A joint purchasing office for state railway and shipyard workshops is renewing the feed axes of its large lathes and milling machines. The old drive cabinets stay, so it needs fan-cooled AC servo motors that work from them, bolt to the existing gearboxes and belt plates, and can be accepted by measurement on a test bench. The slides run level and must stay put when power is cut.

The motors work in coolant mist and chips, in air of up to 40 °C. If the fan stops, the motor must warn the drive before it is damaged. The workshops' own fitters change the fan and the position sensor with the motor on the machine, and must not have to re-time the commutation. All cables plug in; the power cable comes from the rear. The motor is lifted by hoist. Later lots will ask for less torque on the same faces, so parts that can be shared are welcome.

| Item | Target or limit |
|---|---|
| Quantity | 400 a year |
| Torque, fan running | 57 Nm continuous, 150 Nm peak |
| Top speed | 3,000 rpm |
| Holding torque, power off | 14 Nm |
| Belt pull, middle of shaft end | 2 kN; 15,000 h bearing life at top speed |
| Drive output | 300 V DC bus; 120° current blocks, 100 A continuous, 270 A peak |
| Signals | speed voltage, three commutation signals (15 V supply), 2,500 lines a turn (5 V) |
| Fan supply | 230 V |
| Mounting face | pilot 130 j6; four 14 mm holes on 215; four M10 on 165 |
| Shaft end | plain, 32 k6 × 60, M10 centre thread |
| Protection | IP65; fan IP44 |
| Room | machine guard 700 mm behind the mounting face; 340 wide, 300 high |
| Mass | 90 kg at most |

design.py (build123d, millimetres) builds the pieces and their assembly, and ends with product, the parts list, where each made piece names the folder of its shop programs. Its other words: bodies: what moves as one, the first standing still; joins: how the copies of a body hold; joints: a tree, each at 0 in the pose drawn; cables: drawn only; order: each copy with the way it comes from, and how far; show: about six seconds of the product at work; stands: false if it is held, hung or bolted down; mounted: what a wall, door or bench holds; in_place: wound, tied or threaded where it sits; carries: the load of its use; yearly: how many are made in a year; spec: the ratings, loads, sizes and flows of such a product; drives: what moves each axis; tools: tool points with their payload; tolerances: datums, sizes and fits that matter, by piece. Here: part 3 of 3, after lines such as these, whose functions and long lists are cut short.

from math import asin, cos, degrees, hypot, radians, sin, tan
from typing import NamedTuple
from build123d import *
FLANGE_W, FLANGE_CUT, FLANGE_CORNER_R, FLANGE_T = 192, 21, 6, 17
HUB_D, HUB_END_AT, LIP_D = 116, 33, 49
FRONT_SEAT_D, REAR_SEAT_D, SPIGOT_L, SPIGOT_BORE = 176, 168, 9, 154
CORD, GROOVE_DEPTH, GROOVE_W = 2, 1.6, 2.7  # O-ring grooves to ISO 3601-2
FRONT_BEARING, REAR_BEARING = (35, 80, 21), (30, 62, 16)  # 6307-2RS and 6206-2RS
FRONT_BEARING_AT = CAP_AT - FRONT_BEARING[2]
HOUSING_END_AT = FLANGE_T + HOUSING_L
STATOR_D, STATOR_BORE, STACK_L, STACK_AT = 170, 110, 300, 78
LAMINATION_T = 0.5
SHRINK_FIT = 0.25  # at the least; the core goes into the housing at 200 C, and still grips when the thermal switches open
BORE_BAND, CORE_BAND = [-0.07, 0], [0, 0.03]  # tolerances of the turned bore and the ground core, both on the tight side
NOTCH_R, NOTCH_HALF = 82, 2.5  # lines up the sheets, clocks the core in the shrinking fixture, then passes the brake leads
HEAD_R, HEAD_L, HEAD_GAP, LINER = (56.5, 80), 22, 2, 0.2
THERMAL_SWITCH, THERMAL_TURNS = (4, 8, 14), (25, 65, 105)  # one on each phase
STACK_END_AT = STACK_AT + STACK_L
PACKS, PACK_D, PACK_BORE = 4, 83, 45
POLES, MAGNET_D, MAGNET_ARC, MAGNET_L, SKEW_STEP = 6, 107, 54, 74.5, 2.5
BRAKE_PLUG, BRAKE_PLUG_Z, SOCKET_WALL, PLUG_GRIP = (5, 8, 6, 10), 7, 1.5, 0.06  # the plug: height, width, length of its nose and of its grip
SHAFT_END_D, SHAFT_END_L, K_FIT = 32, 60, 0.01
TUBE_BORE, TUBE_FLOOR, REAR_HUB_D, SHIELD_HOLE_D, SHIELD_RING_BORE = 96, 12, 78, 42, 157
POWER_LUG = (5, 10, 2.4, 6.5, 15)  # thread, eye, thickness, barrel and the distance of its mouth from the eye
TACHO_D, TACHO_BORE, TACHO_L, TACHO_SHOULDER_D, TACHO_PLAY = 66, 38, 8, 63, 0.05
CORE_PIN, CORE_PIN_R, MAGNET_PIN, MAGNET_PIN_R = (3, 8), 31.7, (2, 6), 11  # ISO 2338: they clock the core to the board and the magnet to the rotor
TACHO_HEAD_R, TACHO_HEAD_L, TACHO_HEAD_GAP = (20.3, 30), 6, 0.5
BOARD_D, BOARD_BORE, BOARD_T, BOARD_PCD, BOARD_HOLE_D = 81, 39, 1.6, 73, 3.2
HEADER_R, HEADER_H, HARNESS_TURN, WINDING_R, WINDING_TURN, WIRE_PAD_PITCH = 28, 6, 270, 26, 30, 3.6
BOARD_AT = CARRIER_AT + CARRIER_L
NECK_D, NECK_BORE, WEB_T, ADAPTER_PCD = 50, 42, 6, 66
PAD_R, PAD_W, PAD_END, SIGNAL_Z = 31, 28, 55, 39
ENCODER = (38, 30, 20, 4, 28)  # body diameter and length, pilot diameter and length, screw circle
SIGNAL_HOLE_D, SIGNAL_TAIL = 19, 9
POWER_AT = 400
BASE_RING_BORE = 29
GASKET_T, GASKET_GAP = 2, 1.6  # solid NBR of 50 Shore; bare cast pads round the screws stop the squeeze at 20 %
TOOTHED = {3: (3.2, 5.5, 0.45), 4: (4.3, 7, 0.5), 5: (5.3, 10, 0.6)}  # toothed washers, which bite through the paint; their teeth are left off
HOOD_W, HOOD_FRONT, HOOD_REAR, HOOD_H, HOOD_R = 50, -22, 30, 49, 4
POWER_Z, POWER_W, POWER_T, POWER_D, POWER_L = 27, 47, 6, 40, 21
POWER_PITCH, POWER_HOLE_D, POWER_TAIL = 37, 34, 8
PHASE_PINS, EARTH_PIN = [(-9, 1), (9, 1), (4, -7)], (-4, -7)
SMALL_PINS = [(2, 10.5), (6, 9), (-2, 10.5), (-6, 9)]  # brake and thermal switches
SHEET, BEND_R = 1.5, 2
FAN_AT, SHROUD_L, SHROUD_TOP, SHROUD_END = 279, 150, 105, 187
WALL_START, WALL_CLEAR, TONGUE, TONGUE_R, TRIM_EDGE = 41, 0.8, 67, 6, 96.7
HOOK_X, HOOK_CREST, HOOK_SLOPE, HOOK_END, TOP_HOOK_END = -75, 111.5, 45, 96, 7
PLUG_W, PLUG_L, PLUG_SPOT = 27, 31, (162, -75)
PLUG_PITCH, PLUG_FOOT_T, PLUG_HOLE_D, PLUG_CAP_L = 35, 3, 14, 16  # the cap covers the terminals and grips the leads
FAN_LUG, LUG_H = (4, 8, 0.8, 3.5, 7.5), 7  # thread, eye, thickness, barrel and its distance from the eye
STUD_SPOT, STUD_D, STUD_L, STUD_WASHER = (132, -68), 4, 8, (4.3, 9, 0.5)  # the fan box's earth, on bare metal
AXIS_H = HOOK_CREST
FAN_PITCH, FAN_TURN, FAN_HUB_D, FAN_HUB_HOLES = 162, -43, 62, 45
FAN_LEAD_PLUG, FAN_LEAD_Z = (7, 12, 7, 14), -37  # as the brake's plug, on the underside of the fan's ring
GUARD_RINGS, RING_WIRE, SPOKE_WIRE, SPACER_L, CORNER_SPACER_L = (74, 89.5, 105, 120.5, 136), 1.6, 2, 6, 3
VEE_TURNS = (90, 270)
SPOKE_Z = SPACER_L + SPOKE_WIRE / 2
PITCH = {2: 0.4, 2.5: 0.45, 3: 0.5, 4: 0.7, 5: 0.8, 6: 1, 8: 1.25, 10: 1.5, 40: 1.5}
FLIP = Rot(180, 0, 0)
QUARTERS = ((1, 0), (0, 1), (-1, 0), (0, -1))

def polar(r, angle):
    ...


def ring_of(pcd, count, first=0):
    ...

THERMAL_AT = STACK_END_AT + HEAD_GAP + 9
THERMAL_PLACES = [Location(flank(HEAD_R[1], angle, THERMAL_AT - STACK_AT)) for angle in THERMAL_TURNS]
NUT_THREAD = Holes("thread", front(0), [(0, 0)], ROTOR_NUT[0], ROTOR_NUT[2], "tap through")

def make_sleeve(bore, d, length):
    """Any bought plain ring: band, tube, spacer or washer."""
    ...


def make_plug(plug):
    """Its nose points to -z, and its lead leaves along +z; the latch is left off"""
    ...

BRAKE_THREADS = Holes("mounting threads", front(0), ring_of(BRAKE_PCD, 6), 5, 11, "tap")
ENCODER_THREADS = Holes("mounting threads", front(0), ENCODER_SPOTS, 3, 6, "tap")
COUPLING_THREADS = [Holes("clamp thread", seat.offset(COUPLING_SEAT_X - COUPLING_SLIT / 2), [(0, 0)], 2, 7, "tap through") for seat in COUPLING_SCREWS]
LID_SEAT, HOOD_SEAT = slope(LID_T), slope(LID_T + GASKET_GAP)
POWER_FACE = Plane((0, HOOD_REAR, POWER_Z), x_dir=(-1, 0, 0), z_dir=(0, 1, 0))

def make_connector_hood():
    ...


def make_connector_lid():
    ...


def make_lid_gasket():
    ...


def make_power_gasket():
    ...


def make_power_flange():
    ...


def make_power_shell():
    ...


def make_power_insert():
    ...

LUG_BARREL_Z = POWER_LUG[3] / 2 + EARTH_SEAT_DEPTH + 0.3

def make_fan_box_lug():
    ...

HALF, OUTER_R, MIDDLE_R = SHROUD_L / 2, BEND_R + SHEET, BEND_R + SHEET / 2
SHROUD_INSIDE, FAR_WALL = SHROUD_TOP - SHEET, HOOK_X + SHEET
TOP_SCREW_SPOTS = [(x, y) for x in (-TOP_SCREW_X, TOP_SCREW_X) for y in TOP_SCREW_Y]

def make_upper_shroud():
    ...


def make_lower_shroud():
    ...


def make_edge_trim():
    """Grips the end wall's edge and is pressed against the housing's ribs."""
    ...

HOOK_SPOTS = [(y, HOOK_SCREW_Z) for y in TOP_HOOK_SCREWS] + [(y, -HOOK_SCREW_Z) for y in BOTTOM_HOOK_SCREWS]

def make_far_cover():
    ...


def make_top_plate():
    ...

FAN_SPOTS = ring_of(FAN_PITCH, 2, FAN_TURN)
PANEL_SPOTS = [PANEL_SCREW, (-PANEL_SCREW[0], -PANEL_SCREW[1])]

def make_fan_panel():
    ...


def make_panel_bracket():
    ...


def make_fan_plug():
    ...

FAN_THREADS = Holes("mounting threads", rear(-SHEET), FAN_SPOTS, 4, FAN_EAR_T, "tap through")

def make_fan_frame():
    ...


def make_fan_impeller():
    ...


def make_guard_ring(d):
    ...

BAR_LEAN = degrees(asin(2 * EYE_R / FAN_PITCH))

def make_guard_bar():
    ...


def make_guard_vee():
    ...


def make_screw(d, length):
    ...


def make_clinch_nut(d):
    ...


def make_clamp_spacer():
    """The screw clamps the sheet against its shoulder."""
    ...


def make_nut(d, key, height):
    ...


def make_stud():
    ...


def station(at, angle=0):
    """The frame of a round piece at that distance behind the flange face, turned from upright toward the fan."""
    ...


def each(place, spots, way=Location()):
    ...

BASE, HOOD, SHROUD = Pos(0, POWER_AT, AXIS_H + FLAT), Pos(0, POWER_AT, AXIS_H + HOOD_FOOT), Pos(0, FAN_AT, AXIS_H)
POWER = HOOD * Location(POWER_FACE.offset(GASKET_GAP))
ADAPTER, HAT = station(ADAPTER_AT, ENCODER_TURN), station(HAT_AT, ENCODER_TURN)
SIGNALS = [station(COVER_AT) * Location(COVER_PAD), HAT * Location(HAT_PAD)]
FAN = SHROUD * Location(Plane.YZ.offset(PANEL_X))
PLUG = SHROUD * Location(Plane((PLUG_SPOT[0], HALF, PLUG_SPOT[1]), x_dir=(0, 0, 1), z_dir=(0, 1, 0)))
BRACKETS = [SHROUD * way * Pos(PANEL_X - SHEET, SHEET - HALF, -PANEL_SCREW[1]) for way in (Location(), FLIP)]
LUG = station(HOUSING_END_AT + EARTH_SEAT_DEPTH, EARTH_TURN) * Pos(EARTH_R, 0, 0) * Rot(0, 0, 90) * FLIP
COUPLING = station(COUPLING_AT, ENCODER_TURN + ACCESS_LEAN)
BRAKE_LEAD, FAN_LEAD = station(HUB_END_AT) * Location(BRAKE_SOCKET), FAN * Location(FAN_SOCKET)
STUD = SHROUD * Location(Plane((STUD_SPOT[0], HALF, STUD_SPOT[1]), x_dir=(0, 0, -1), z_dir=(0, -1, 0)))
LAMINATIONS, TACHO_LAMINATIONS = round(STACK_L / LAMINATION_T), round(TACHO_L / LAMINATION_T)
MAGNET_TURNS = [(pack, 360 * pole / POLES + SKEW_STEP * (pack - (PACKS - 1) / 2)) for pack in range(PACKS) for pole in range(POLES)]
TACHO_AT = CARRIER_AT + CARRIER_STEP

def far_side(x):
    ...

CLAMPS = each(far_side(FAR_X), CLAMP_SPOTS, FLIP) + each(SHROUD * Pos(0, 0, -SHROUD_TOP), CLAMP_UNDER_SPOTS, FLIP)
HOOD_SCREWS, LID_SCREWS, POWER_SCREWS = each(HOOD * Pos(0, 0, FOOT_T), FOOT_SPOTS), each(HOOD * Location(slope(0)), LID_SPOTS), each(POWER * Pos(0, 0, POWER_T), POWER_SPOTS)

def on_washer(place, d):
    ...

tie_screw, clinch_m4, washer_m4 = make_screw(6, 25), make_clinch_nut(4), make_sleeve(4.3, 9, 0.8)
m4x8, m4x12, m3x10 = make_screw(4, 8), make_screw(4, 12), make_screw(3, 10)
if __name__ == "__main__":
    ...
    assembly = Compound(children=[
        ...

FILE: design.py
        HOOD * make_connector_hood(),  # Connector hood-1
        *[place * make_sleeve(*TOOTHED[4]) for place in HOOD_SCREWS],  # Hood washer
        *[on_washer(place, 4) * m4x12 for place in HOOD_SCREWS],  # Hood screw
        HOOD * Location(HOOD_SEAT) * make_lid_gasket(),  # Lid gasket-1
        HOOD * make_connector_lid(),  # Connector lid-1
        *[place * make_sleeve(*TOOTHED[3]) for place in LID_SCREWS],  # Lid washer
        *[on_washer(place, 3) * m3x10 for place in LID_SCREWS],  # Lid screw
        HOOD * Location(POWER_FACE) * make_power_gasket(),  # Power gasket-1
        POWER * make_power_flange(),  # Power flange-1
        POWER * make_power_shell(),  # Power shell-1
        POWER * make_power_insert(),  # Power insert-1
        *[place * make_sleeve(*TOOTHED[3]) for place in POWER_SCREWS],  # Power washer
        *[on_washer(place, 3) * make_screw(3, 12) for place in POWER_SCREWS],  # Power screw
        SHROUD * make_upper_shroud(),  # Upper shroud-1
        SHROUD * FLIP * make_lower_shroud(),  # Lower shroud-1
        *[SHROUD * Pos(TRIM_EDGE, side * (HALF - SHEET / 2), 0) * make_edge_trim() for side in (-1, 1)],  # Edge trim
        *[place * make_panel_bracket() for place in BRACKETS],  # Panel bracket
        *[place * clinch_m4 for place in each(FAN * Pos(0, 0, -2 * SHEET), PANEL_SPOTS[::-1], FLIP)],  # Bracket nut
        SHROUD * Pos(0, 0, SHROUD_TOP) * make_top_plate(),  # Top plate-1
        *[place * clinch_m4 for place in each(SHROUD * Pos(0, 0, SHROUD_INSIDE), TOP_SCREW_SPOTS, FLIP)],  # Top nut
        *[place * washer_m4 for place in each(SHROUD * Pos(0, 0, SHROUD_TOP + SHEET), TOP_SCREW_SPOTS)],  # Top washer
        *[place * m4x8 for place in each(SHROUD * Pos(0, 0, SHROUD_TOP + SHEET + 0.8), TOP_SCREW_SPOTS)],  # Top screw
        SHROUD * make_far_cover(),  # Far cover-1
        *[place * clinch_m4 for place in each(far_side(FAR_WALL + SHEET), HOOK_SPOTS)],  # Hook nut
        *[place * m4x8 for place in each(far_side(HOOK_X), HOOK_SPOTS, FLIP)],  # Hook screw
        *[place * Pos(0, 0, -SHEET) * FLIP * make_clamp_spacer() for place in CLAMPS],  # Clamp spacer
        *[place * make_sleeve(*TOOTHED[5]) for place in CLAMPS],  # Clamp washer
        *[on_washer(place, 5) * make_screw(5, 20) for place in CLAMPS],  # Clamp screw
        PLUG * make_fan_plug(),  # Fan plug-1
        *[place * make_clinch_nut(3) for place in each(PLUG * Pos(0, 0, -SHEET), ring_of(PLUG_PITCH, 2), FLIP)],  # Plug nut
        *[place * make_screw(3, 8) for place in each(PLUG * Pos(0, 0, PLUG_FOOT_T), ring_of(PLUG_PITCH, 2))],  # Plug screw
        STUD * make_stud(),  # Earth stud-1
        STUD * Pos(0, 0, SHEET) * make_fan_box_lug(),  # Fan box lug-1
        STUD * Pos(0, 0, SHEET + FAN_LUG[2]) * make_sleeve(*STUD_WASHER),  # Earth washer-1
        STUD * Pos(0, 0, SHEET + FAN_LUG[2] + STUD_WASHER[2]) * make_nut(4, 7, 3.2),  # Earth nut-1
        FAN * Pos(0, 0, -SHEET) * make_fan_panel(),  # Fan panel-1
        *[place * make_sleeve(4.3, 8, CORNER_SPACER_L) for place in each(FAN, PANEL_SPOTS)],  # Panel spacer
        *[place * m4x12 for place in each(FAN * Pos(0, 0, CORNER_SPACER_L), PANEL_SPOTS)],  # Panel screw
        FAN * make_fan_frame(),  # Fan frame-1
        FAN * make_fan_impeller(),  # Fan impeller-1
        FAN_LEAD * make_plug(FAN_LEAD_PLUG),  # Fan lead plug-1
        *[place * make_sleeve(4.3, 12, SPACER_L) for place in each(FAN, FAN_SPOTS)],  # Guard spacer
        FAN * Pos(0, 0, SPOKE_Z) * Rot(0, 0, FAN_TURN - BAR_LEAN) * make_guard_bar(),  # Guard bar-1
        *[FAN * Pos(0, 0, SPOKE_Z) * Rot(0, 0, FAN_TURN + angle) * make_guard_vee() for angle in VEE_TURNS],  # Guard vee
        FAN * Pos(0, 0, SPACER_L - RING_WIRE / 2) * make_guard_ring(GUARD_RINGS[0]),  # Guard ring A-1
        FAN * Pos(0, 0, SPACER_L - RING_WIRE / 2) * make_guard_ring(GUARD_RINGS[1]),  # Guard ring B-1
        FAN * Pos(0, 0, SPACER_L - RING_WIRE / 2) * make_guard_ring(GUARD_RINGS[2]),  # Guard ring C-1
        FAN * Pos(0, 0, SPACER_L - RING_WIRE / 2) * make_guard_ring(GUARD_RINGS[3]),  # Guard ring D-1
        FAN * Pos(0, 0, SPACER_L - RING_WIRE / 2) * make_guard_ring(GUARD_RINGS[4]),  # Guard ring E-1
        *[place * make_sleeve(4.3, 12, 1) for place in each(FAN * Pos(0, 0, SPACER_L + SPOKE_WIRE), FAN_SPOTS)],  # Guard washer
        *[place * make_screw(4, 20) for place in each(FAN * Pos(0, 0, SPACER_L + SPOKE_WIRE + 1), FAN_SPOTS)],  # Guard screw
    ])


# ======================================================================== the product
def copies(name, count, first=1):
    return [f"{name}-{k}" for k in range(first, first + count)]


def made(folder, material, finish):
    return {"folder": folder, "material": material, "finish": finish}


def bought(name, material=None, finish=None, grams=None, threads=(), **more):
    given = {"bought": name, "material": material, "finish": finish, "grams": grams, **more}
    given["threads"] = [
        {"male": False, "d": h.d, "pitch": PITCH[h.d], "from": tuple(h.face.from_local_coords((*spot, 0))), "to": tuple(h.face.from_local_coords((*spot, -h.depth)))}
        for h in threads for spot in h.spots
    ]
    return {key: value for key, value in given.items() if value}


def screw(d, length, finish="blackened steel"):
    return bought(f"ISO4762 M{d}x{length}", finish=finish)


def toothed(d, finish="blackened steel"):
    return bought("toothed safety washer {} x {} x {}".format(*TOOTHED[d]), "spring steel", finish)


def o_ring(bore):
    return bought(f"ORING {bore}x{CORD}", "rubber NBR")


def point(place, *spot):
    return tuple((place * Pos(*spot)).position)


def heading(place, way):
    return tuple(Vector(point(place, *way)) - place.position)


def cable(d, finish, *stops):
    """Each stop is a frame, a point in it and the way that the cable runs there."""
    return {"d": d, "finish": finish, "through": [["frame", point(place, *spot), heading(place, way)] for place, spot, way in stops]}


def put(names, way, travel):
    return {"put": [names] if isinstance(names, str) else names, "from": way, "travel": travel}


def first(name):
    return {"put": [name]}


PAINT, BRIGHT, EARTH = "#514e58 paint", "steel", "#7fb520 plastic"
AHEAD, BEHIND, UP, DOWN, RIGHT, LEFT = (0, -1, 0), (0, 1, 0), (0, 0, 1), (0, 0, -1), (1, 0, 0), (-1, 0, 0)
X, Y, Z = RIGHT, BEHIND, UP
AXIS = Pos(0, 0, AXIS_H)
STATOR_CORE, TACHO_CORE = copies("Stator lamination", LAMINATIONS), copies("Tacho lamination", TACHO_LAMINATIONS)
THERMAL_SWITCHES = copies("Thermal switch", len(THERMAL_TURNS))
MAGNETS, RINGS = copies("Magnet", PACKS * POLES), [f"Guard ring {letter}-1" for letter in "ABCDE"]
SPOKES = ["Guard bar-1", *copies("Guard vee", 2)]
FRONT_RINGS, REAR_RINGS = ([f"{end} bearing {ring} ring-1" for ring in ("outer", "inner")] for end in ("Front", "Rear"))
SIGNAL_UNITS = [[f"Signal {piece}-{k}" for piece in ("flange", "shell", "insert")] for k in (1, 2)]
POWER_UNIT = ["Power flange-1", "Power shell-1", "Power insert-1"]
SIGNAL_WAYS, COUPLING_WAY, LID_WAY = [heading(pad, Z) for pad in SIGNALS], heading(COUPLING, (-1, 0, 0)), tuple(LID_SEAT.z_dir)
FRONT_BEARING_NAME, REAR_BEARING_NAME = "ball bearing 6307-2RS 35x80x21", "ball bearing 6206-2RS 30x62x16"
ENCODER_NAME, FAN_NAME = "incremental encoder 38 mm, 2500 lines, 5 V, 6 mm shaft, 120 C", "axial fan with external-rotor motor, 230 V 40 W 2700 rpm, 162 mm hole pitch, with thermal cut-out"
SIGNAL_NAME, POWER_NAME = "M23 flange receptacle, 12 pins, IP67, with its seal", "power flange receptacle 630 V 75 A, 200 A for 5 s, 4 + 4 snap-in crimp pins, earth pin bonded to the shell, IP67"
CUPS, HEAD_END_AT, HEADER_Z = HOOD_REAR + GASKET_GAP - POWER_TAIL, STACK_END_AT + HEAD_GAP + HEAD_L, BOARD_T + HEADER_H
BRAKE_LEAD_R, THERMAL_LEAD_R, LOOP_R, LOOP_TURN = NOTCH_R + 1, HEAD_R[1] + 0.9, (45, 77), 80
POWER_RISES = [(-6.5, 4.6), (6.5, 4.6), (2.6, 8), (-2.6, 8)]  # where the three phases and the earth stand in the lead tube
HARNESS_R, ENCODER_LOOP_R = 36, 10.5
BOARD = station(BOARD_AT)


def cup(pin):
    return (HOOD, (pin[0], CUPS, POWER_Z + pin[1]), Y)


def round_axis(r, angle, at, onward, outward=0, rearward=0):
    """A stop at that radius, angle and distance behind the flange face."""
    return (station(at, angle), (r, 0, 0), (outward, onward, rearward))


def power_lead_end(rise, pin):
    """Up through the tube, and a quarter bend to a large pin."""
    x, y = rise
    return [(AXIS, (x, POWER_AT + y, NOTCH_R), Z), (HOOD, (x, y, POWER_Z + pin[1] - (CUPS - y)), Z), cup(pin)]


def phase_lead(rise, pin, root, at, finish):
    """Leaves the head's end face, where the housing passes over it, and lies in a hairpin behind it: 100 of slack, to reach out of the hood."""
    side, (inner, outer) = (1 if rise[0] > 0 else -1), LOOP_R
    middle = (inner + outer) / 2
    return cable(
        5, finish, round_axis(70, side * root, HEAD_END_AT - 0.5, side, 0.1, (at - HEAD_END_AT) / 14), round_axis(75, side * 55, at, side, 0.1), round_axis(outer, side * LOOP_TURN, at, side),
        (station(at, side * LOOP_TURN), (middle, side * (outer - middle), 0), LEFT), round_axis(inner, side * LOOP_TURN, at, -side), round_axis(inner, side * 40, at, -side), *power_lead_end(rise, pin),
    )


def power_earth():
    """Long enough for its lug to be screwed to the rear shield before that goes on."""
    return cable(
        5, EARTH, (LUG, (POWER_LUG[4], 0, LUG_BARREL_Z), X), round_axis(62, 260, HOUSING_END_AT - 6, 1, 0, -0.1), round_axis(LOOP_R[0] + 2, 318, HOUSING_END_AT - 11, 1, -0.05, -0.1),
        *power_lead_end(POWER_RISES[3], EARTH_PIN),
    )


def small_lead_end(x, y, pin):
    """Up through the base, and under the hood's slope to a small pin."""
    level = POWER_Z + pin[1]
    return [(AXIS, (x, POWER_AT + y, BRAKE_LEAD_R + 6), Z), (HOOD, (x, y, 4), Z), (HOOD, (pin[0], 8, level - 7), (0, 1, 1)), cup(pin)]

def brake_lead(side, pin, finish):
    """One loose turn round the brake lets the flange stand 80 off for plugging; the lead then slides in the core's channel."""
    x, at, r = 0.9 * side, HUB_END_AT + BRAKE_PLUG_Z - 0.9 * side, BRAKE_LEAD_R
    loop = [round_axis(r - 3, angle, at + angle / 90, 1) for angle in range(90, 331, 60)]
    return cable(
        1.6, finish, (BRAKE_LEAD, (0, 0.9 * side, BRAKE_PLUG[3]), Z), *loop, round_axis(r, 351, at + 4, 1), (AXIS, (x, at + 17 + x, r), Y), (AXIS, (x, POWER_AT - 13.5, r), Y),
        *small_lead_end(x, -7.5, pin),
    )


def thermal_stop(angle, row, onward):
    return round_axis(THERMAL_LEAD_R, angle, THERMAL_AT + row, onward)


def thermal_end(switch, row, side, onward):
    return (station(STACK_AT) * THERMAL_PLACES[switch], (row, -side * THERMAL_SWITCH[1] / 2, -0.3), (0, -onward, 0.3 * side * onward))


def thermal_link(switch):
    return cable(1.4, "white plastic", thermal_end(switch, -6, 1, 1), thermal_stop(sum(THERMAL_TURNS[switch:switch + 2]) / 2, -6, 1), thermal_end(switch + 1, -6, -1, 1))


def thermal_lead(switch, row, pin):
    """Sleeved, and laced to the head in a hairpin beyond the opening: 60 of slack."""
    run, back = [thermal_stop(angle, row, -1) for angle in range(THERMAL_TURNS[switch] - 15, -31, -20)], -row + 1
    turn_round = (station(THERMAL_AT + 0.5, -30), (THERMAL_LEAD_R, row - 0.5, 0), Z)
    return cable(1.4, "white plastic", thermal_end(switch, row, -1, -1), *run, turn_round, thermal_stop(-30, back, 1), thermal_stop(-9, back, 1), *small_lead_end(-4.5, THERMAL_AT + back - POWER_AT, pin))


def tacho_lead(k, finish):
    core, spot = station(TACHO_AT, WINDING_TURN), (WINDING_R, k * WIRE_PAD_PITCH)
    return cable(1, finish, (core, (*spot, TACHO_L + TACHO_HEAD_GAP + TACHO_HEAD_L), Z), (core, (*spot, BOARD_AT - TACHO_AT), Z))


def tacho_harness():
    """Makes one turn round the shaft, so that the cover can be drawn back to reach the header."""
    level = SIGNALS[0].position.Y - BOARD_AT
    coil = [(BOARD, (*polar(HARNESS_R, angle), z), (*polar(1, angle + 90), 0.1)) for angle, z in ((0, 27), (90, 33), (180, 39))]
    return cable(
        4, "grey plastic", (BOARD, (*polar(HEADER_R, HARNESS_TURN), HEADER_Z), Z), (BOARD, (16, -26, 23), (1, 0.3, 0.15)), *coil,
        (BOARD, (-16, -28, level - 0.5), (1, -0.25, 0.05)), (SIGNALS[0], (0, 0, -SIGNAL_TAIL), Z),
    )


def encoder_cable():
    """Lies in one loop behind the encoder, so that the cover can be lifted off."""
    r, back = ENCODER_LOOP_R, ENCODER[1]
    loop = [(HAT, (r * s, r - r * c, z), (c, s, 0)) for (c, s), z in zip(QUARTERS * 2, (back + 16, back + 16, back + 14, back + 11, SIGNAL_Z))]
    return cable(3, "grey plastic", (HAT, (-14, 0, back), Z), *loop, (SIGNALS[1], (0, 0, -SIGNAL_TAIL), Z))


def fan_lead():
    """Three cores in one sheath, gripped at both ends and too short to reach the blades; it is plugged from the box's open side."""
    return cable(5, "black rubber", (PLUG, (0, 0, -PLUG_CAP_L), DOWN), (FAN_LEAD, (0, 0, FAN_LEAD_PLUG[3]), DOWN))


def fan_box_earth():
    bow = (STUD_SPOT[0] + 7, HALF - PLUG_CAP_L, PLUG_SPOT[1])
    return cable(1.8, EARTH, (PLUG, (0, 0.2 - PLUG_HOLE_D / 2, 5 - PLUG_CAP_L), (0, -1, -0.2)), (SHROUD, bow, LEFT), (STUD, (FAN_LUG[4], 0, SHEET + LUG_H), DOWN))


product = {
    "name": "Fan-cooled AC servo motor",
    "yearly": 400,
    "pieces": {
        "Housing": made("housing", "aluminium 6063-T6", PAINT),
        "Front flange": made("front_flange", "aluminium A356", "aluminium"),
        "Rear shield": made("rear_shield", "aluminium A356", PAINT),
        "Rating plate": made("rating_plate", "aluminium 1050-H14", "aluminium"),
        "Stator lamination": made("stator_lamination", "electrical steel M400-50A", BRIGHT),  # the strip comes coated with bonding varnish, which also insulates
        "Shaft": made("shaft", "steel C45", BRIGHT),
        "Rotor pack": made("rotor_pack", "structural steel S355", BRIGHT),
        "Balance ring": made("balance_ring", "stainless steel 304", "stainless steel"),
        "Bearing cap": made("bearing_cap", "structural steel S355", "blackened steel"),
        "Seal sleeve": made("seal_sleeve", "bearing steel 100Cr6", BRIGHT),
        "Tacho hub": made("tacho_hub", "free-cutting steel 11SMnPb30", BRIGHT),
        "Tacho carrier": made("tacho_carrier", "aluminium 6061-T6", "aluminium"),
        "Tacho lamination": made("tacho_lamination", "electrical steel M400-50A", BRIGHT),
        "Hall board": made("hall_board", "FR4", "green"),
        "Feedback cover": made("feedback_cover", "aluminium 6061-T6", PAINT),
        "Encoder adapter": made("encoder_adapter", "aluminium 6061-T6", PAINT),
        "Encoder cover": made("encoder_cover", "aluminium A356", PAINT),
        "Connector base": made("connector_base", "aluminium 6061-T6", PAINT),
        "Connector hood": made("connector_hood", "aluminium A356", PAINT),
        "Connector lid": made("connector_lid", "aluminium A356", PAINT),
        "Hood gasket": made("hood_gasket", "rubber NBR", "black rubber"),
        "Lid gasket": made("lid_gasket", "rubber NBR", "black rubber"),
        "Power gasket": made("power_gasket", "rubber NBR", "black rubber"),
        "Upper shroud": made("upper_shroud", "steel DC01", PAINT),
        "Lower shroud": made("lower_shroud", "steel DC01", PAINT),
        "Edge trim": made("edge_trim", "rubber NBR", "#45424a rubber"),
        "Panel bracket": made("panel_bracket", "steel DC01", PAINT),
        "Far cover": made("far_cover", "steel DC01", PAINT),
        "Top plate": made("top_plate", "steel DC01", PAINT),
        "Fan panel": made("fan_panel", "steel DC01", PAINT),
        "Guard bar": made("guard_bar", "mild steel S235", "zinc steel"),
        "Guard vee": made("guard_vee", "mild steel S235", "zinc steel"),
        **{f"Guard ring {letter}": made(f"guard_ring_{letter.lower()}", "mild steel S235", "zinc steel") for letter in "ABCDE"},
        "Stator winding": bought("enamelled copper wire 1.25 mm, class F, ten in hand, 18 coils of six turns in star, with slot liners, wedges and resin", "copper", "copper", 11100),
        "Tacho winding": bought("enamelled copper wire 0.2 mm, 9 coils in star, with slot liners", "copper", "copper", 90),
        "Thermal switch": bought("bimetal thermal switch 145 C, 250 V 2.5 A, normally closed, in a sleeve of reinforced insulation, 4 kV", finish="white plastic", grams=2),
        "Magnet": bought("ferrite arc magnet Y40, 0.44 T, 350 kA/m, 107 x 83 x 74.5, 54 degrees", "ferrite", "#2b2b2e plastic", 195),
        "Rotor band": bought("aramid cord, wound wet in epoxy resin", finish="#c9a227 plastic", grams=118),
        "Tacho magnet": bought("ferrite ring magnet, six poles, 36.6 x 28 x 31, with index notch", "ferrite", "#2b2b2e plastic", 66),
        "Lead tube": bought("epoxy-glass insulating tube 24.8 x 22, 19 long", finish="#b9c28a plastic", grams=4),
        "Brake shim": bought("shim ring DIN 988 45x55x0.5", "steel DC01", BRIGHT),
        "Brake screw seal": bought("sealing washer DIN 7603 A 5x9x1", "aluminium 1050-H14", "aluminium"),
        "Adapter screw seal": bought("sealing washer DIN 7603 A 4x8x1", "aluminium 1050-H14", "aluminium"),
        "Timing washer": bought("ISO7089 M3"),
        "Rotor key": bought("parallel key DIN 6885 A 14x9x63", "steel C45", BRIGHT),
        "Brake key": bought("parallel key DIN 6885 A 14x9x25", "steel C45", BRIGHT),
        "Rotor nut": bought("lock nut DIN 981 KM8, M40x1.5", "steel C45", BRIGHT, threads=[NUT_THREAD]),
        "Tacho core pin": bought(f"ISO2338 {CORE_PIN[0]}x{CORE_PIN[1]}"),
        "Tacho magnet pin": bought(f"ISO2338 {MAGNET_PIN[0]}x{MAGNET_PIN[1]}"),
        "Front circlip": bought("circlip DIN 471 35x1.5", "spring steel", "blackened steel", flexible=True),
        "Brake circlip": bought("circlip DIN 471 45x1.75", "spring steel", "blackened steel", flexible=True),
        "Rear circlip": bought("circlip DIN 471 30x1.5", "spring steel", "blackened steel", flexible=True),
        "Wave spring": bought("wave spring 61x52x0.6 for a 62 bore, four waves, free height 5, 200 N at 2.8", "spring steel", "blackened steel", flexible=True),
        "Front bearing inner ring": bought(FRONT_BEARING_NAME, "bearing steel 100Cr6", BRIGHT, 195),
        "Front bearing outer ring": bought(FRONT_BEARING_NAME, "bearing steel 100Cr6", BRIGHT, 265),
        "Rear bearing inner ring": bought(REAR_BEARING_NAME, "bearing steel 100Cr6", BRIGHT, 85),
        "Rear bearing outer ring": bought(REAR_BEARING_NAME, "bearing steel 100Cr6", BRIGHT, 115),
        "Shaft seal": bought("radial shaft seal DIN 3760 A 40x52x7", "rubber FKM", "#7b3a32 rubber", 12),
        "Brake body": bought("permanent-magnet holding brake 14 Nm, 24 V 18 W, magnet body with socket", "mild steel S235", "zinc steel", 1100, [BRAKE_THREADS]),
        "Brake armature": bought("armature with hub and leaf spring for a 14 Nm holding brake, bore 45", "mild steel S235", BRIGHT, 490),
        "Brake plug": bought("keyed latching plug, 2 poles, 250 V 3 A, 150 C", "PPS-GF40", "white plastic", 2),
        "Encoder body": bought(ENCODER_NAME, "aluminium 6061-T6", "black paint", 70, [ENCODER_THREADS]),
        "Encoder shaft": bought(ENCODER_NAME, "stainless steel 303", BRIGHT, 10),
        "Coupling": bought("metal bellows coupling 19 x 28 with clamp hubs, bores 10 and 6, for 0.5 axial and 0.2 radial offset", "aluminium 6061-T6", "aluminium", 16, COUPLING_THREADS),
        "Signal flange": bought(SIGNAL_NAME, "zinc", "black paint", 15),
        "Signal shell": bought(SIGNAL_NAME, "brass C360", "nickel", 19),
        "Signal insert": bought(SIGNAL_NAME, "PBT-GF30 V0", "gold", 8),
        "Power flange": bought(POWER_NAME, "aluminium A380", PAINT, 26),
        "Power shell": bought(POWER_NAME, "brass C360", "nickel", 52),
        "Power insert": bought(POWER_NAME, "PBT-GF30 V0", "black plastic", 32),
        "Earth lug": bought("tubular cable lug M5, 10 mm2", "copper", "tin"),
        "Earth lock washer": toothed(5, "zinc steel"),
        "Hood washer": toothed(4),
        "Lid washer": toothed(3),
        "Power washer": toothed(3),
        "Clamp washer": toothed(5),
        "Clamp spacer": bought("self-clinching spacer with knurled shank, unthreaded, 11 x 6 x 8.5", "free-cutting steel 11SMnPb30", "zinc steel"),
        "Fan box lug": bought("ring cable lug M4, 1 mm2, right-angled", "copper", "tin"),
        "Earth stud": bought(f"STUD M{STUD_D}x{STUD_L}"),
        "Earth washer": bought("DIN137 M4"),
        "Earth nut": bought("ISO4032 M4"),
        "Fan plug": bought("appliance plug 250 V 10 A, 2 poles and earth, flanged, with sealed terminal cap and cord grip", "PA6-GF30 V0", "#8f8a92 plastic", 31),
        "Fan lead plug": bought("keyed latching plug, 2 poles and earth, 250 V, moulded on a 3G0.5 lead", "PA6-GF30 V0", "black plastic", 5),
        "Fan frame": bought(FAN_NAME, "aluminium A380", PAINT, 720, [FAN_THREADS]),
        "Fan impeller": bought(FAN_NAME, "steel DC01", "black paint", 380),
        "Guard spacer": bought("spacer 12 x 4.3 x 6", "PA6-GF30", "black plastic"),
        "Panel spacer": bought("spacer 8 x 4.3 x 3", "mild steel S235", "blackened steel"),
        "Guard washer": bought("washer ISO 7093 M4, 4.3 x 12 x 1", "brass C260", "brass"),
        "Top washer": bought("ISO7089 M4", finish="blackened steel"),
        "Flange O-ring": o_ring(FRONT_SEAT_D - 2 * CORD),
        "Shield O-ring": o_ring(REAR_SEAT_D - 2 * CORD),
        "Cover O-ring": o_ring(TUBE_BORE - 2 * CORD),
        "Adapter O-ring": o_ring(NECK_D - 2 * CORD),
        "Base O-ring": o_ring(BASE_RING_BORE),
        "Tie screw": screw(6, 25),
        "Cap screw": screw(4, 12),
        "Brake screw": screw(5, 30),
        "Timing screw": screw(3, 12),
        "Board screw": screw(3, 8),
        "Cover screw": screw(4, 35),
        "Adapter screw": screw(4, 16),
        "Encoder screw": screw(3, 10),
        "Encoder cover screw": screw(3, 10),
        "Signal screw": screw(2.5, 8),
        "Base screw": screw(4, 20),
        "Earth screw": screw(5, 12, "zinc steel"),
        "Hood screw": screw(4, 12),
        "Lid screw": screw(3, 10),
        "Power screw": screw(3, 12),
        "Top screw": screw(4, 8),
        "Hook screw": screw(4, 8),
        "Clamp screw": screw(5, 20),
        "Plug screw": screw(3, 8),
        "Panel screw": screw(4, 12, "zinc steel"),
        "Guard screw": screw(4, 20, "zinc steel"),
        "Tacho set screw": bought("ISO4026 M4x8"),
        "Coupling motor screw": screw(2, 6),
        "Coupling encoder screw": screw(2, 6),
        "Access plug": bought("ISO4026 M8x8"),
        "Bracket nut": bought("CLINCH M4"),
        "Top nut": bought("CLINCH M4"),
        "Hook nut": bought("CLINCH M4"),
        "Plug nut": bought("CLINCH M3"),
    },
    "bodies": {
        "frame": ["Housing-1"],
        "rotor": [
            "Shaft-1", *copies("Rotor pack", PACKS), *copies("Rotor key", PACKS), *copies("Balance ring", 2), "Rotor nut-1", *MAGNETS, "Rotor band-1", FRONT_RINGS[1], REAR_RINGS[1], "Front circlip-1", "Seal sleeve-1",
            "Brake armature-1", *copies("Brake shim", 2), "Brake key-1", "Brake circlip-1", "Rear circlip-1", "Tacho hub-1", "Tacho magnet-1", "Tacho magnet pin-1", "Tacho set screw-1",
            "Coupling-1", "Coupling motor screw-1", "Coupling encoder screw-1", "Encoder shaft-1",
        ],
        "impeller": ["Fan impeller-1"],
    },
    "joins": [
        *[[name, "Housing-1", "press"] for name in STATOR_CORE],  # the heated housing shrinks onto the stack
        *[[a, b, "glue"] for core in (STATOR_CORE, TACHO_CORE) for a, b in zip(core, core[1:])],  # stacked on a keyed mandrel, pressed and baked to one pack, then ground
        ["Lead tube-1", "Housing-1", "glue"],
        ["Stator winding-1", STATOR_CORE[0], "tie"],  # wound through all the sheets and set in resin
        *[[name, "Stator winding-1", "glue"] for name in THERMAL_SWITCHES],  # set in the winding's resin
        ["Rating plate-1", "Housing-1", "glue"],
        *[[name, "Shaft-1", "press"] for name in (FRONT_RINGS[1], REAR_RINGS[1], "Seal sleeve-1")],
        *[[name, "Shaft-1", "glue"] for name in copies("Rotor pack", PACKS) + copies("Balance ring", 2)],  # retaining compound fills the play of bores and keys
        *[[name, f"Rotor pack-{pack + 1}", "glue"] for name, (pack, _) in zip(MAGNETS, MAGNET_TURNS)],  # placed by a comb that takes its angle from the keys
        ["Rotor band-1", "Balance ring-1", "tie"],  # wound under tension over the magnets and both rings, and cured
        *[[f"{end} circlip-1", "Shaft-1", "snap"] for end in ("Front", "Brake", "Rear")],
        ["Coupling-1", "Shaft-1", "clamp"],
        ["Coupling-1", "Encoder shaft-1", "clamp"],
        ["Brake plug-1", "Brake body-1", "press"],
        ["Fan lead plug-1", "Fan frame-1", "press"],
        ["Tacho magnet pin-1", "Tacho hub-1", "press"],
        ["Tacho core pin-1", "Tacho carrier-1", "press"],
        ["Shaft seal-1", "Front flange-1", "press"],
        ["Tacho magnet-1", "Tacho hub-1", "glue"],
        *[[name, "Tacho carrier-1", "glue"] for name in TACHO_CORE],  # bonded with the winding's varnish
        ["Tacho winding-1", TACHO_CORE[0], "tie"],  # wound through all the sheets and varnished
        *[[part, insert, "press"] for *parts, insert in (*SIGNAL_UNITS, POWER_UNIT) for part in parts],  # each receptacle is bought in one piece
        ["Upper shroud-1", "Lower shroud-1", "weld"],  # TIG, stitched along both corners
        ["Edge trim-1", "Upper shroud-1", "clamp"],
        ["Edge trim-2", "Lower shroud-1", "clamp"],
        ["Panel bracket-1", "Upper shroud-1", "weld"],  # two plug welds
        ["Panel bracket-2", "Lower shroud-1", "weld"],
        *[[f"Bracket nut-{k}", f"Panel bracket-{k}", "press"] for k in (1, 2)],
        *[[name, "Upper shroud-1", "press"] for name in copies("Top nut", 4)],
        *[[name, "Lower shroud-1", "press"] for name in (*copies("Plug nut", 2), "Earth stud-1", *copies("Clamp spacer", 2, 5))],
        *[[name, "Far cover-1", "press"] for name in copies("Hook nut", 4) + copies("Clamp spacer", 4)],
        *[[ring, spoke, "weld"] for ring in RINGS for spoke in SPOKES],  # resistance-welded at the crossings; each ring's ends are butt-welded too
    ],
    "joints": [
        {"name": "shaft", "type": "hinge", "on": "frame", "moves": "rotor", "at": (0, FRONT_BEARING_AT + FRONT_BEARING[2] / 2, AXIS_H), "axis": Y},
        {"name": "fan", "type": "hinge", "on": "frame", "moves": "impeller", "at": point(FAN, 0, 0, -25), "axis": X},
    ],
    "drives": [
        {"joint": "shaft", "by": ["Stator winding-1", "Magnet-1"], "rated": 57, "peak": 150, "speed": 3000 * 6, "brake": True},  # the drive stops the shaft; the brake then holds 14 Nm
        {"joint": "fan", "by": ["Fan frame-1", "Fan impeller-1"], "rated": 0.06, "peak": 0.08, "speed": 2700 * 6},
    ],
    "tools": [{"on": "Shaft-1", "at": (0, -SHAFT_END_L / 2, AXIS_H), "payload_kg": 200}],  # the motor lifts nothing: this is its 2 kN belt pull at the middle of the shaft end
    # Supplies, all from the cabinet:
    #   drive output, 300 V bus, in blocks of 120 degrees: 58 A at 38 Nm, 87 A (71 A rms) at 57 Nm with the blower, 240 A (196 A rms) at 150 Nm: power receptacle, three 10 mm2 PTFE leads to the winding
    #   protective earth, 10 mm2: power receptacle to the rear shield, whose bare face is bolted to the housing; the base lies on bare metal, and hood, lid and receptacle are bonded by bare pads and toothed washers
    #   brake output, 24 V 0.75 A, cut by the emergency stop: power receptacle, two sleeved leads through the channel in the core to the brake's plug
    #   the drive's trip input, 24 V 10 mA: power receptacle, two sleeved leads to the three thermal switches in series
    #   the drive's feedback supply, 15 V 0.1 A: left signal receptacle, nine cores to the Hall board, which also passes on the tacho's four leads
    #   the control's encoder supply, 5 V 0.1 A: upper signal receptacle, eight cores to the encoder
    #   mains, 230 V 0.25 A, fused and switched in the cabinet: fan plug, one sheathed lead with live, neutral and earth to the fan's socket; a second earth lead to the stud in the fan box
    "cables": [
        phase_lead(POWER_RISES[0], PHASE_PINS[0], 35, HEAD_END_AT + 2.6, "black plastic"),
        phase_lead(POWER_RISES[1], PHASE_PINS[1], 35, HEAD_END_AT + 2.6, "brown plastic"),
        phase_lead(POWER_RISES[2], PHASE_PINS[2], 18, HEAD_END_AT + 9, "grey plastic"),
        power_earth(),
        brake_lead(-1, SMALL_PINS[0], "red plastic"),
        brake_lead(1, SMALL_PINS[1], "blue plastic"),
        thermal_lead(0, -6, SMALL_PINS[2]),
        thermal_link(0),
        thermal_link(1),
        thermal_lead(2, -4, SMALL_PINS[3]),
        *[tacho_lead(k - 1.5, finish) for k, finish in enumerate(("blue plastic", "grey plastic", "brown plastic", "black plastic"))],
        tacho_harness(),
        encoder_cable(),
        fan_lead(),
        fan_box_earth(),
    ],
    # The rotor's nut and all screws without a toothed washer go in with medium threadlocker; on the access plug it also seals the thread.
    # The core goes into the housing with its leads folded along the axis, and they are drawn up through the opening from the open rear end.
    # The brake is plugged while the flange stands 80 off its seat.
    # The leads' pins are snapped into the receptacle outside the hood; their slack is then drawn back and laced, before the rear shield goes on.
    # The coupling goes on with its loose clamp screw turned to the access hole, through which it is tightened.
    # Meanwhile the feedback cover stands off by the coupling's preset, on feeler gauges; screwing it down then shortens the bellows.
    "order": [
        {"group": "tacho rotor", "steps": [first("Tacho hub-1"), put("Tacho magnet pin-1", DOWN, 10), put("Tacho magnet-1", AHEAD, 45)]},
        {"group": "rotor", "steps": [
            first("Shaft-1"), put("Balance ring-1", BEHIND, 490), put(copies("Rotor key", PACKS), UP, 30),
            *[put(name, BEHIND, 490) for name in (*copies("Rotor pack", PACKS), "Balance ring-2")], put("Rotor nut-1", BEHIND, 170),
            *[put(name, heading(station(0, angle), X), 30) for name, (_, angle) in zip(MAGNETS, MAGNET_TURNS)],
            {"put": ["Rotor band-1"], "in_place": "wound"},
            put("Brake shim-2", AHEAD, 140), put("Brake key-1", UP, 45), put("Brake armature-1", AHEAD, 140), put("Brake shim-1", AHEAD, 110), put("Brake circlip-1", AHEAD, 110),
            put(REAR_RINGS, BEHIND, 140), put("Rear circlip-1", BEHIND, 125), put("@tacho rotor", BEHIND, 110), put("Tacho set screw-1", UP, 20),
        ]},
        {"group": "drive end", "steps": [
            first("Front flange-1"), put("Flange O-ring-1", BEHIND, 20), put(FRONT_RINGS, BEHIND, 30), put("Bearing cap-1", BEHIND, 15), put(copies("Cap screw", 6), BEHIND, 25),
            put("Brake body-1", BEHIND, 25), put(copies("Brake screw seal", 6), AHEAD, 20), put(copies("Brake screw", 6), AHEAD, 50),
            put("@rotor", BEHIND, 135), put("Front circlip-1", AHEAD, 80), put("Seal sleeve-1", AHEAD, 80), put("Shaft seal-1", AHEAD, 80), put("Brake plug-1", heading(BRAKE_LEAD, Z), 10),
        ]},
        {"group": "rear end", "steps": [
            first("Rear shield-1"), put("Shield O-ring-1", AHEAD, 20), put("Wave spring-1", AHEAD, 30), *[put(name, AHEAD, 30) for name in ("Earth lug-1", "Earth lock washer-1", "Earth screw-1")],
        ]},
        {"group": "tacho core", "steps": [first(TACHO_CORE[0]), *[put(name, BEHIND, 5) for name in TACHO_CORE[1:]], {"put": ["Tacho winding-1"], "in_place": "wound"}]},
        {"group": "tacho", "steps": [first("Tacho carrier-1"), put("Tacho core pin-1", UP, 20), put("@tacho core", BEHIND, 40), put("Hall board-1", BEHIND, 15), put(copies("Board screw", 3), BEHIND, 20)]},
        {"group": "encoder", "steps": [{"put": ["Encoder body-1", "Encoder shaft-1"]}, put("Coupling-1", AHEAD, 20), put(["Coupling encoder screw-1", "Coupling motor screw-1"], COUPLING_WAY, 25)]},
        {"group": "feedback", "steps": [
            first("Encoder adapter-1"), put("Adapter O-ring-1", AHEAD, 15), put("Adapter O-ring-2", BEHIND, 15), put("@encoder", BEHIND, 55), put(copies("Encoder screw", 3), AHEAD, 60),
            put("Feedback cover-1", AHEAD, 20), put(copies("Adapter screw seal", 3), AHEAD, 45), put(copies("Adapter screw", 3), AHEAD, 65), put("Cover O-ring-1", AHEAD, 20),
            put(SIGNAL_UNITS[0], SIGNAL_WAYS[0], 25), put(copies("Signal screw", 4), SIGNAL_WAYS[0], 35),
        ]},
        {"group": "encoder cover", "steps": [first("Encoder cover-1"), put(SIGNAL_UNITS[1], SIGNAL_WAYS[1], 30), put(copies("Signal screw", 4, 5), SIGNAL_WAYS[1], 35)]},
        {"group": "guard", "steps": [first(SPOKES[0]), put(RINGS, LEFT, 10), *[
            {"put": [name], "path": [heading(FAN, (*polar(12, FAN_TURN + angle), 0)), (15, 0, 0)]} for name, angle in zip(SPOKES[1:], VEE_TURNS)
        ]]},
        {"group": "fan", "steps": [
            first("Fan panel-1"), put(["Fan frame-1", "Fan impeller-1"], LEFT, 15), put(copies("Guard spacer", 2), RIGHT, 15), put("@guard", RIGHT, 20),
            put(copies("Guard washer", 2), RIGHT, 10), put(copies("Guard screw", 2), RIGHT, 30),
        ]},
        {"group": "fan box", "steps": [
            first("Upper shroud-1"), put("Panel bracket-1", RIGHT, 40), put("Lower shroud-1", DOWN, 230), put("Panel bracket-2", RIGHT, 40),
            put(copies("Bracket nut", 2), LEFT, 10), put(copies("Top nut", 4), DOWN, 10), put(copies("Plug nut", 2), AHEAD, 10), put(copies("Clamp spacer", 2, 5), UP, 15),
            put("Earth stud-1", BEHIND, 15), *[put(name, AHEAD, 15) for name in ("Fan box lug-1", "Earth washer-1", "Earth nut-1")],
            put("Top plate-1", UP, 15), put(copies("Top washer", 4), UP, 15), put(copies("Top screw", 4), UP, 20),
            put(copies("Edge trim", 2), LEFT, 12), put("Fan plug-1", BEHIND, 25), put(copies("Plug screw", 2), BEHIND, 45),
            put("@fan", RIGHT, 80), put(copies("Panel spacer", 2), RIGHT, 25), put(copies("Panel screw", 2), RIGHT, 30),
            {"put": ["Fan lead plug-1"], "path": [(0, 10, 0), (0, 0, -8), (-230, 0, 0)]},
        ]},
        {"group": "far side", "steps": [first("Far cover-1"), put(copies("Hook nut", 4), RIGHT, 40), put(copies("Clamp spacer", 4), RIGHT, 70)]},
        {"group": "stator", "steps": [
            first(STATOR_CORE[0]), *[put(name, BEHIND, 3) for name in STATOR_CORE[1:]], {"put": ["Stator winding-1"], "in_place": "wound"},
            *[put(name, heading(station(0, angle), X), 15) for name, angle in zip(THERMAL_SWITCHES, THERMAL_TURNS)],
        ]},
        first("Housing-1"), put("@stator", AHEAD, 390),
        put("Lead tube-1", UP, 20), put("@drive end", AHEAD, 540), put(copies("Tie screw", 8), AHEAD, 45),
        put("Base O-ring-1", UP, 10), put("Connector base-1", UP, 15), put(copies("Base screw", 4), UP, 30),
        put("Hood gasket-1", UP, 15), put("Connector hood-1", UP, 20), put(copies("Hood washer", 4), UP, 55), put(copies("Hood screw", 4), UP, 65),
        put("Power gasket-1", BEHIND, 15), put(POWER_UNIT, BEHIND, 25), put(copies("Power washer", 4), BEHIND, 25), put(copies("Power screw", 4), BEHIND, 40),
        put("Lid gasket-1", LID_WAY, 15), put("Connector lid-1", LID_WAY, 15), put(copies("Lid washer", 2), LID_WAY, 20), put(copies("Lid screw", 2), LID_WAY, 30),
        put("@rear end", BEHIND, 140), put(copies("Tie screw", 8, 9), BEHIND, 95),
        put("@tacho", BEHIND, 115), put(copies("Timing washer", 3), BEHIND, 65), put(copies("Timing screw", 3), BEHIND, 75),
        put("@feedback", BEHIND, 70), put(copies("Cover screw", 4), BEHIND, 115), put("Access plug-1", COUPLING_WAY, 25),
        put("@encoder cover", BEHIND, 40), put(copies("Encoder cover screw", 6), BEHIND, 70),
        put("Rating plate-1", UP, 10),
        put("@fan box", RIGHT, 190), {"put": ["@far side"], "path": [(0, SHROUD_L + 5, 0), (-80, 0, 0)]},
        put(copies("Hook screw", 4), LEFT, 45), put(copies("Clamp washer", 4), LEFT, 10), put(copies("Clamp screw", 4), LEFT, 30),
        put(copies("Clamp washer", 2, 5), DOWN, 10), put(copies("Clamp screw", 2, 5), DOWN, 30),
    ],
    "show": [
        {"move": {"fan": 720}, "seconds": 1.5},
        {"move": {"shaft": 720, "fan": 1800}, "seconds": 2.5, "steady": True},
        {"move": {"shaft": 180, "fan": 2700}, "seconds": 2, "steady": True},
    ],
    "carries": [{"on": ["Shaft-1"], "newtons": 2000}],
    "tolerances": {
        "Housing": {"features": [{"at": [0, 0, STACK_AT - FLANGE_T + STACK_L / 2], "d": STATOR_D, "size": BORE_BAND}]},
        "Stator lamination": {"features": [{"at": [0, 0, LAMINATION_T / 2], "d": STATOR_D + SHRINK_FIT, "size": CORE_BAND}]},
    },
    "stands": False,
    "mounted": ["Front flange-1"],
    "spec": {
        "grams": 80000,
        "volts": 230,  # the fan's supply; the motor runs from a 300 V bus
        "ip": 65,  # the motor's body; fan and fan plug are IP44
        "mates": [["Front flange-1", "PCD 215"], ["Front flange-1", "PCD 165"], ["Shaft-1", "M10"]],
        "loads": [{"joint": "shaft", "newton_metres": 150}],
    },
}
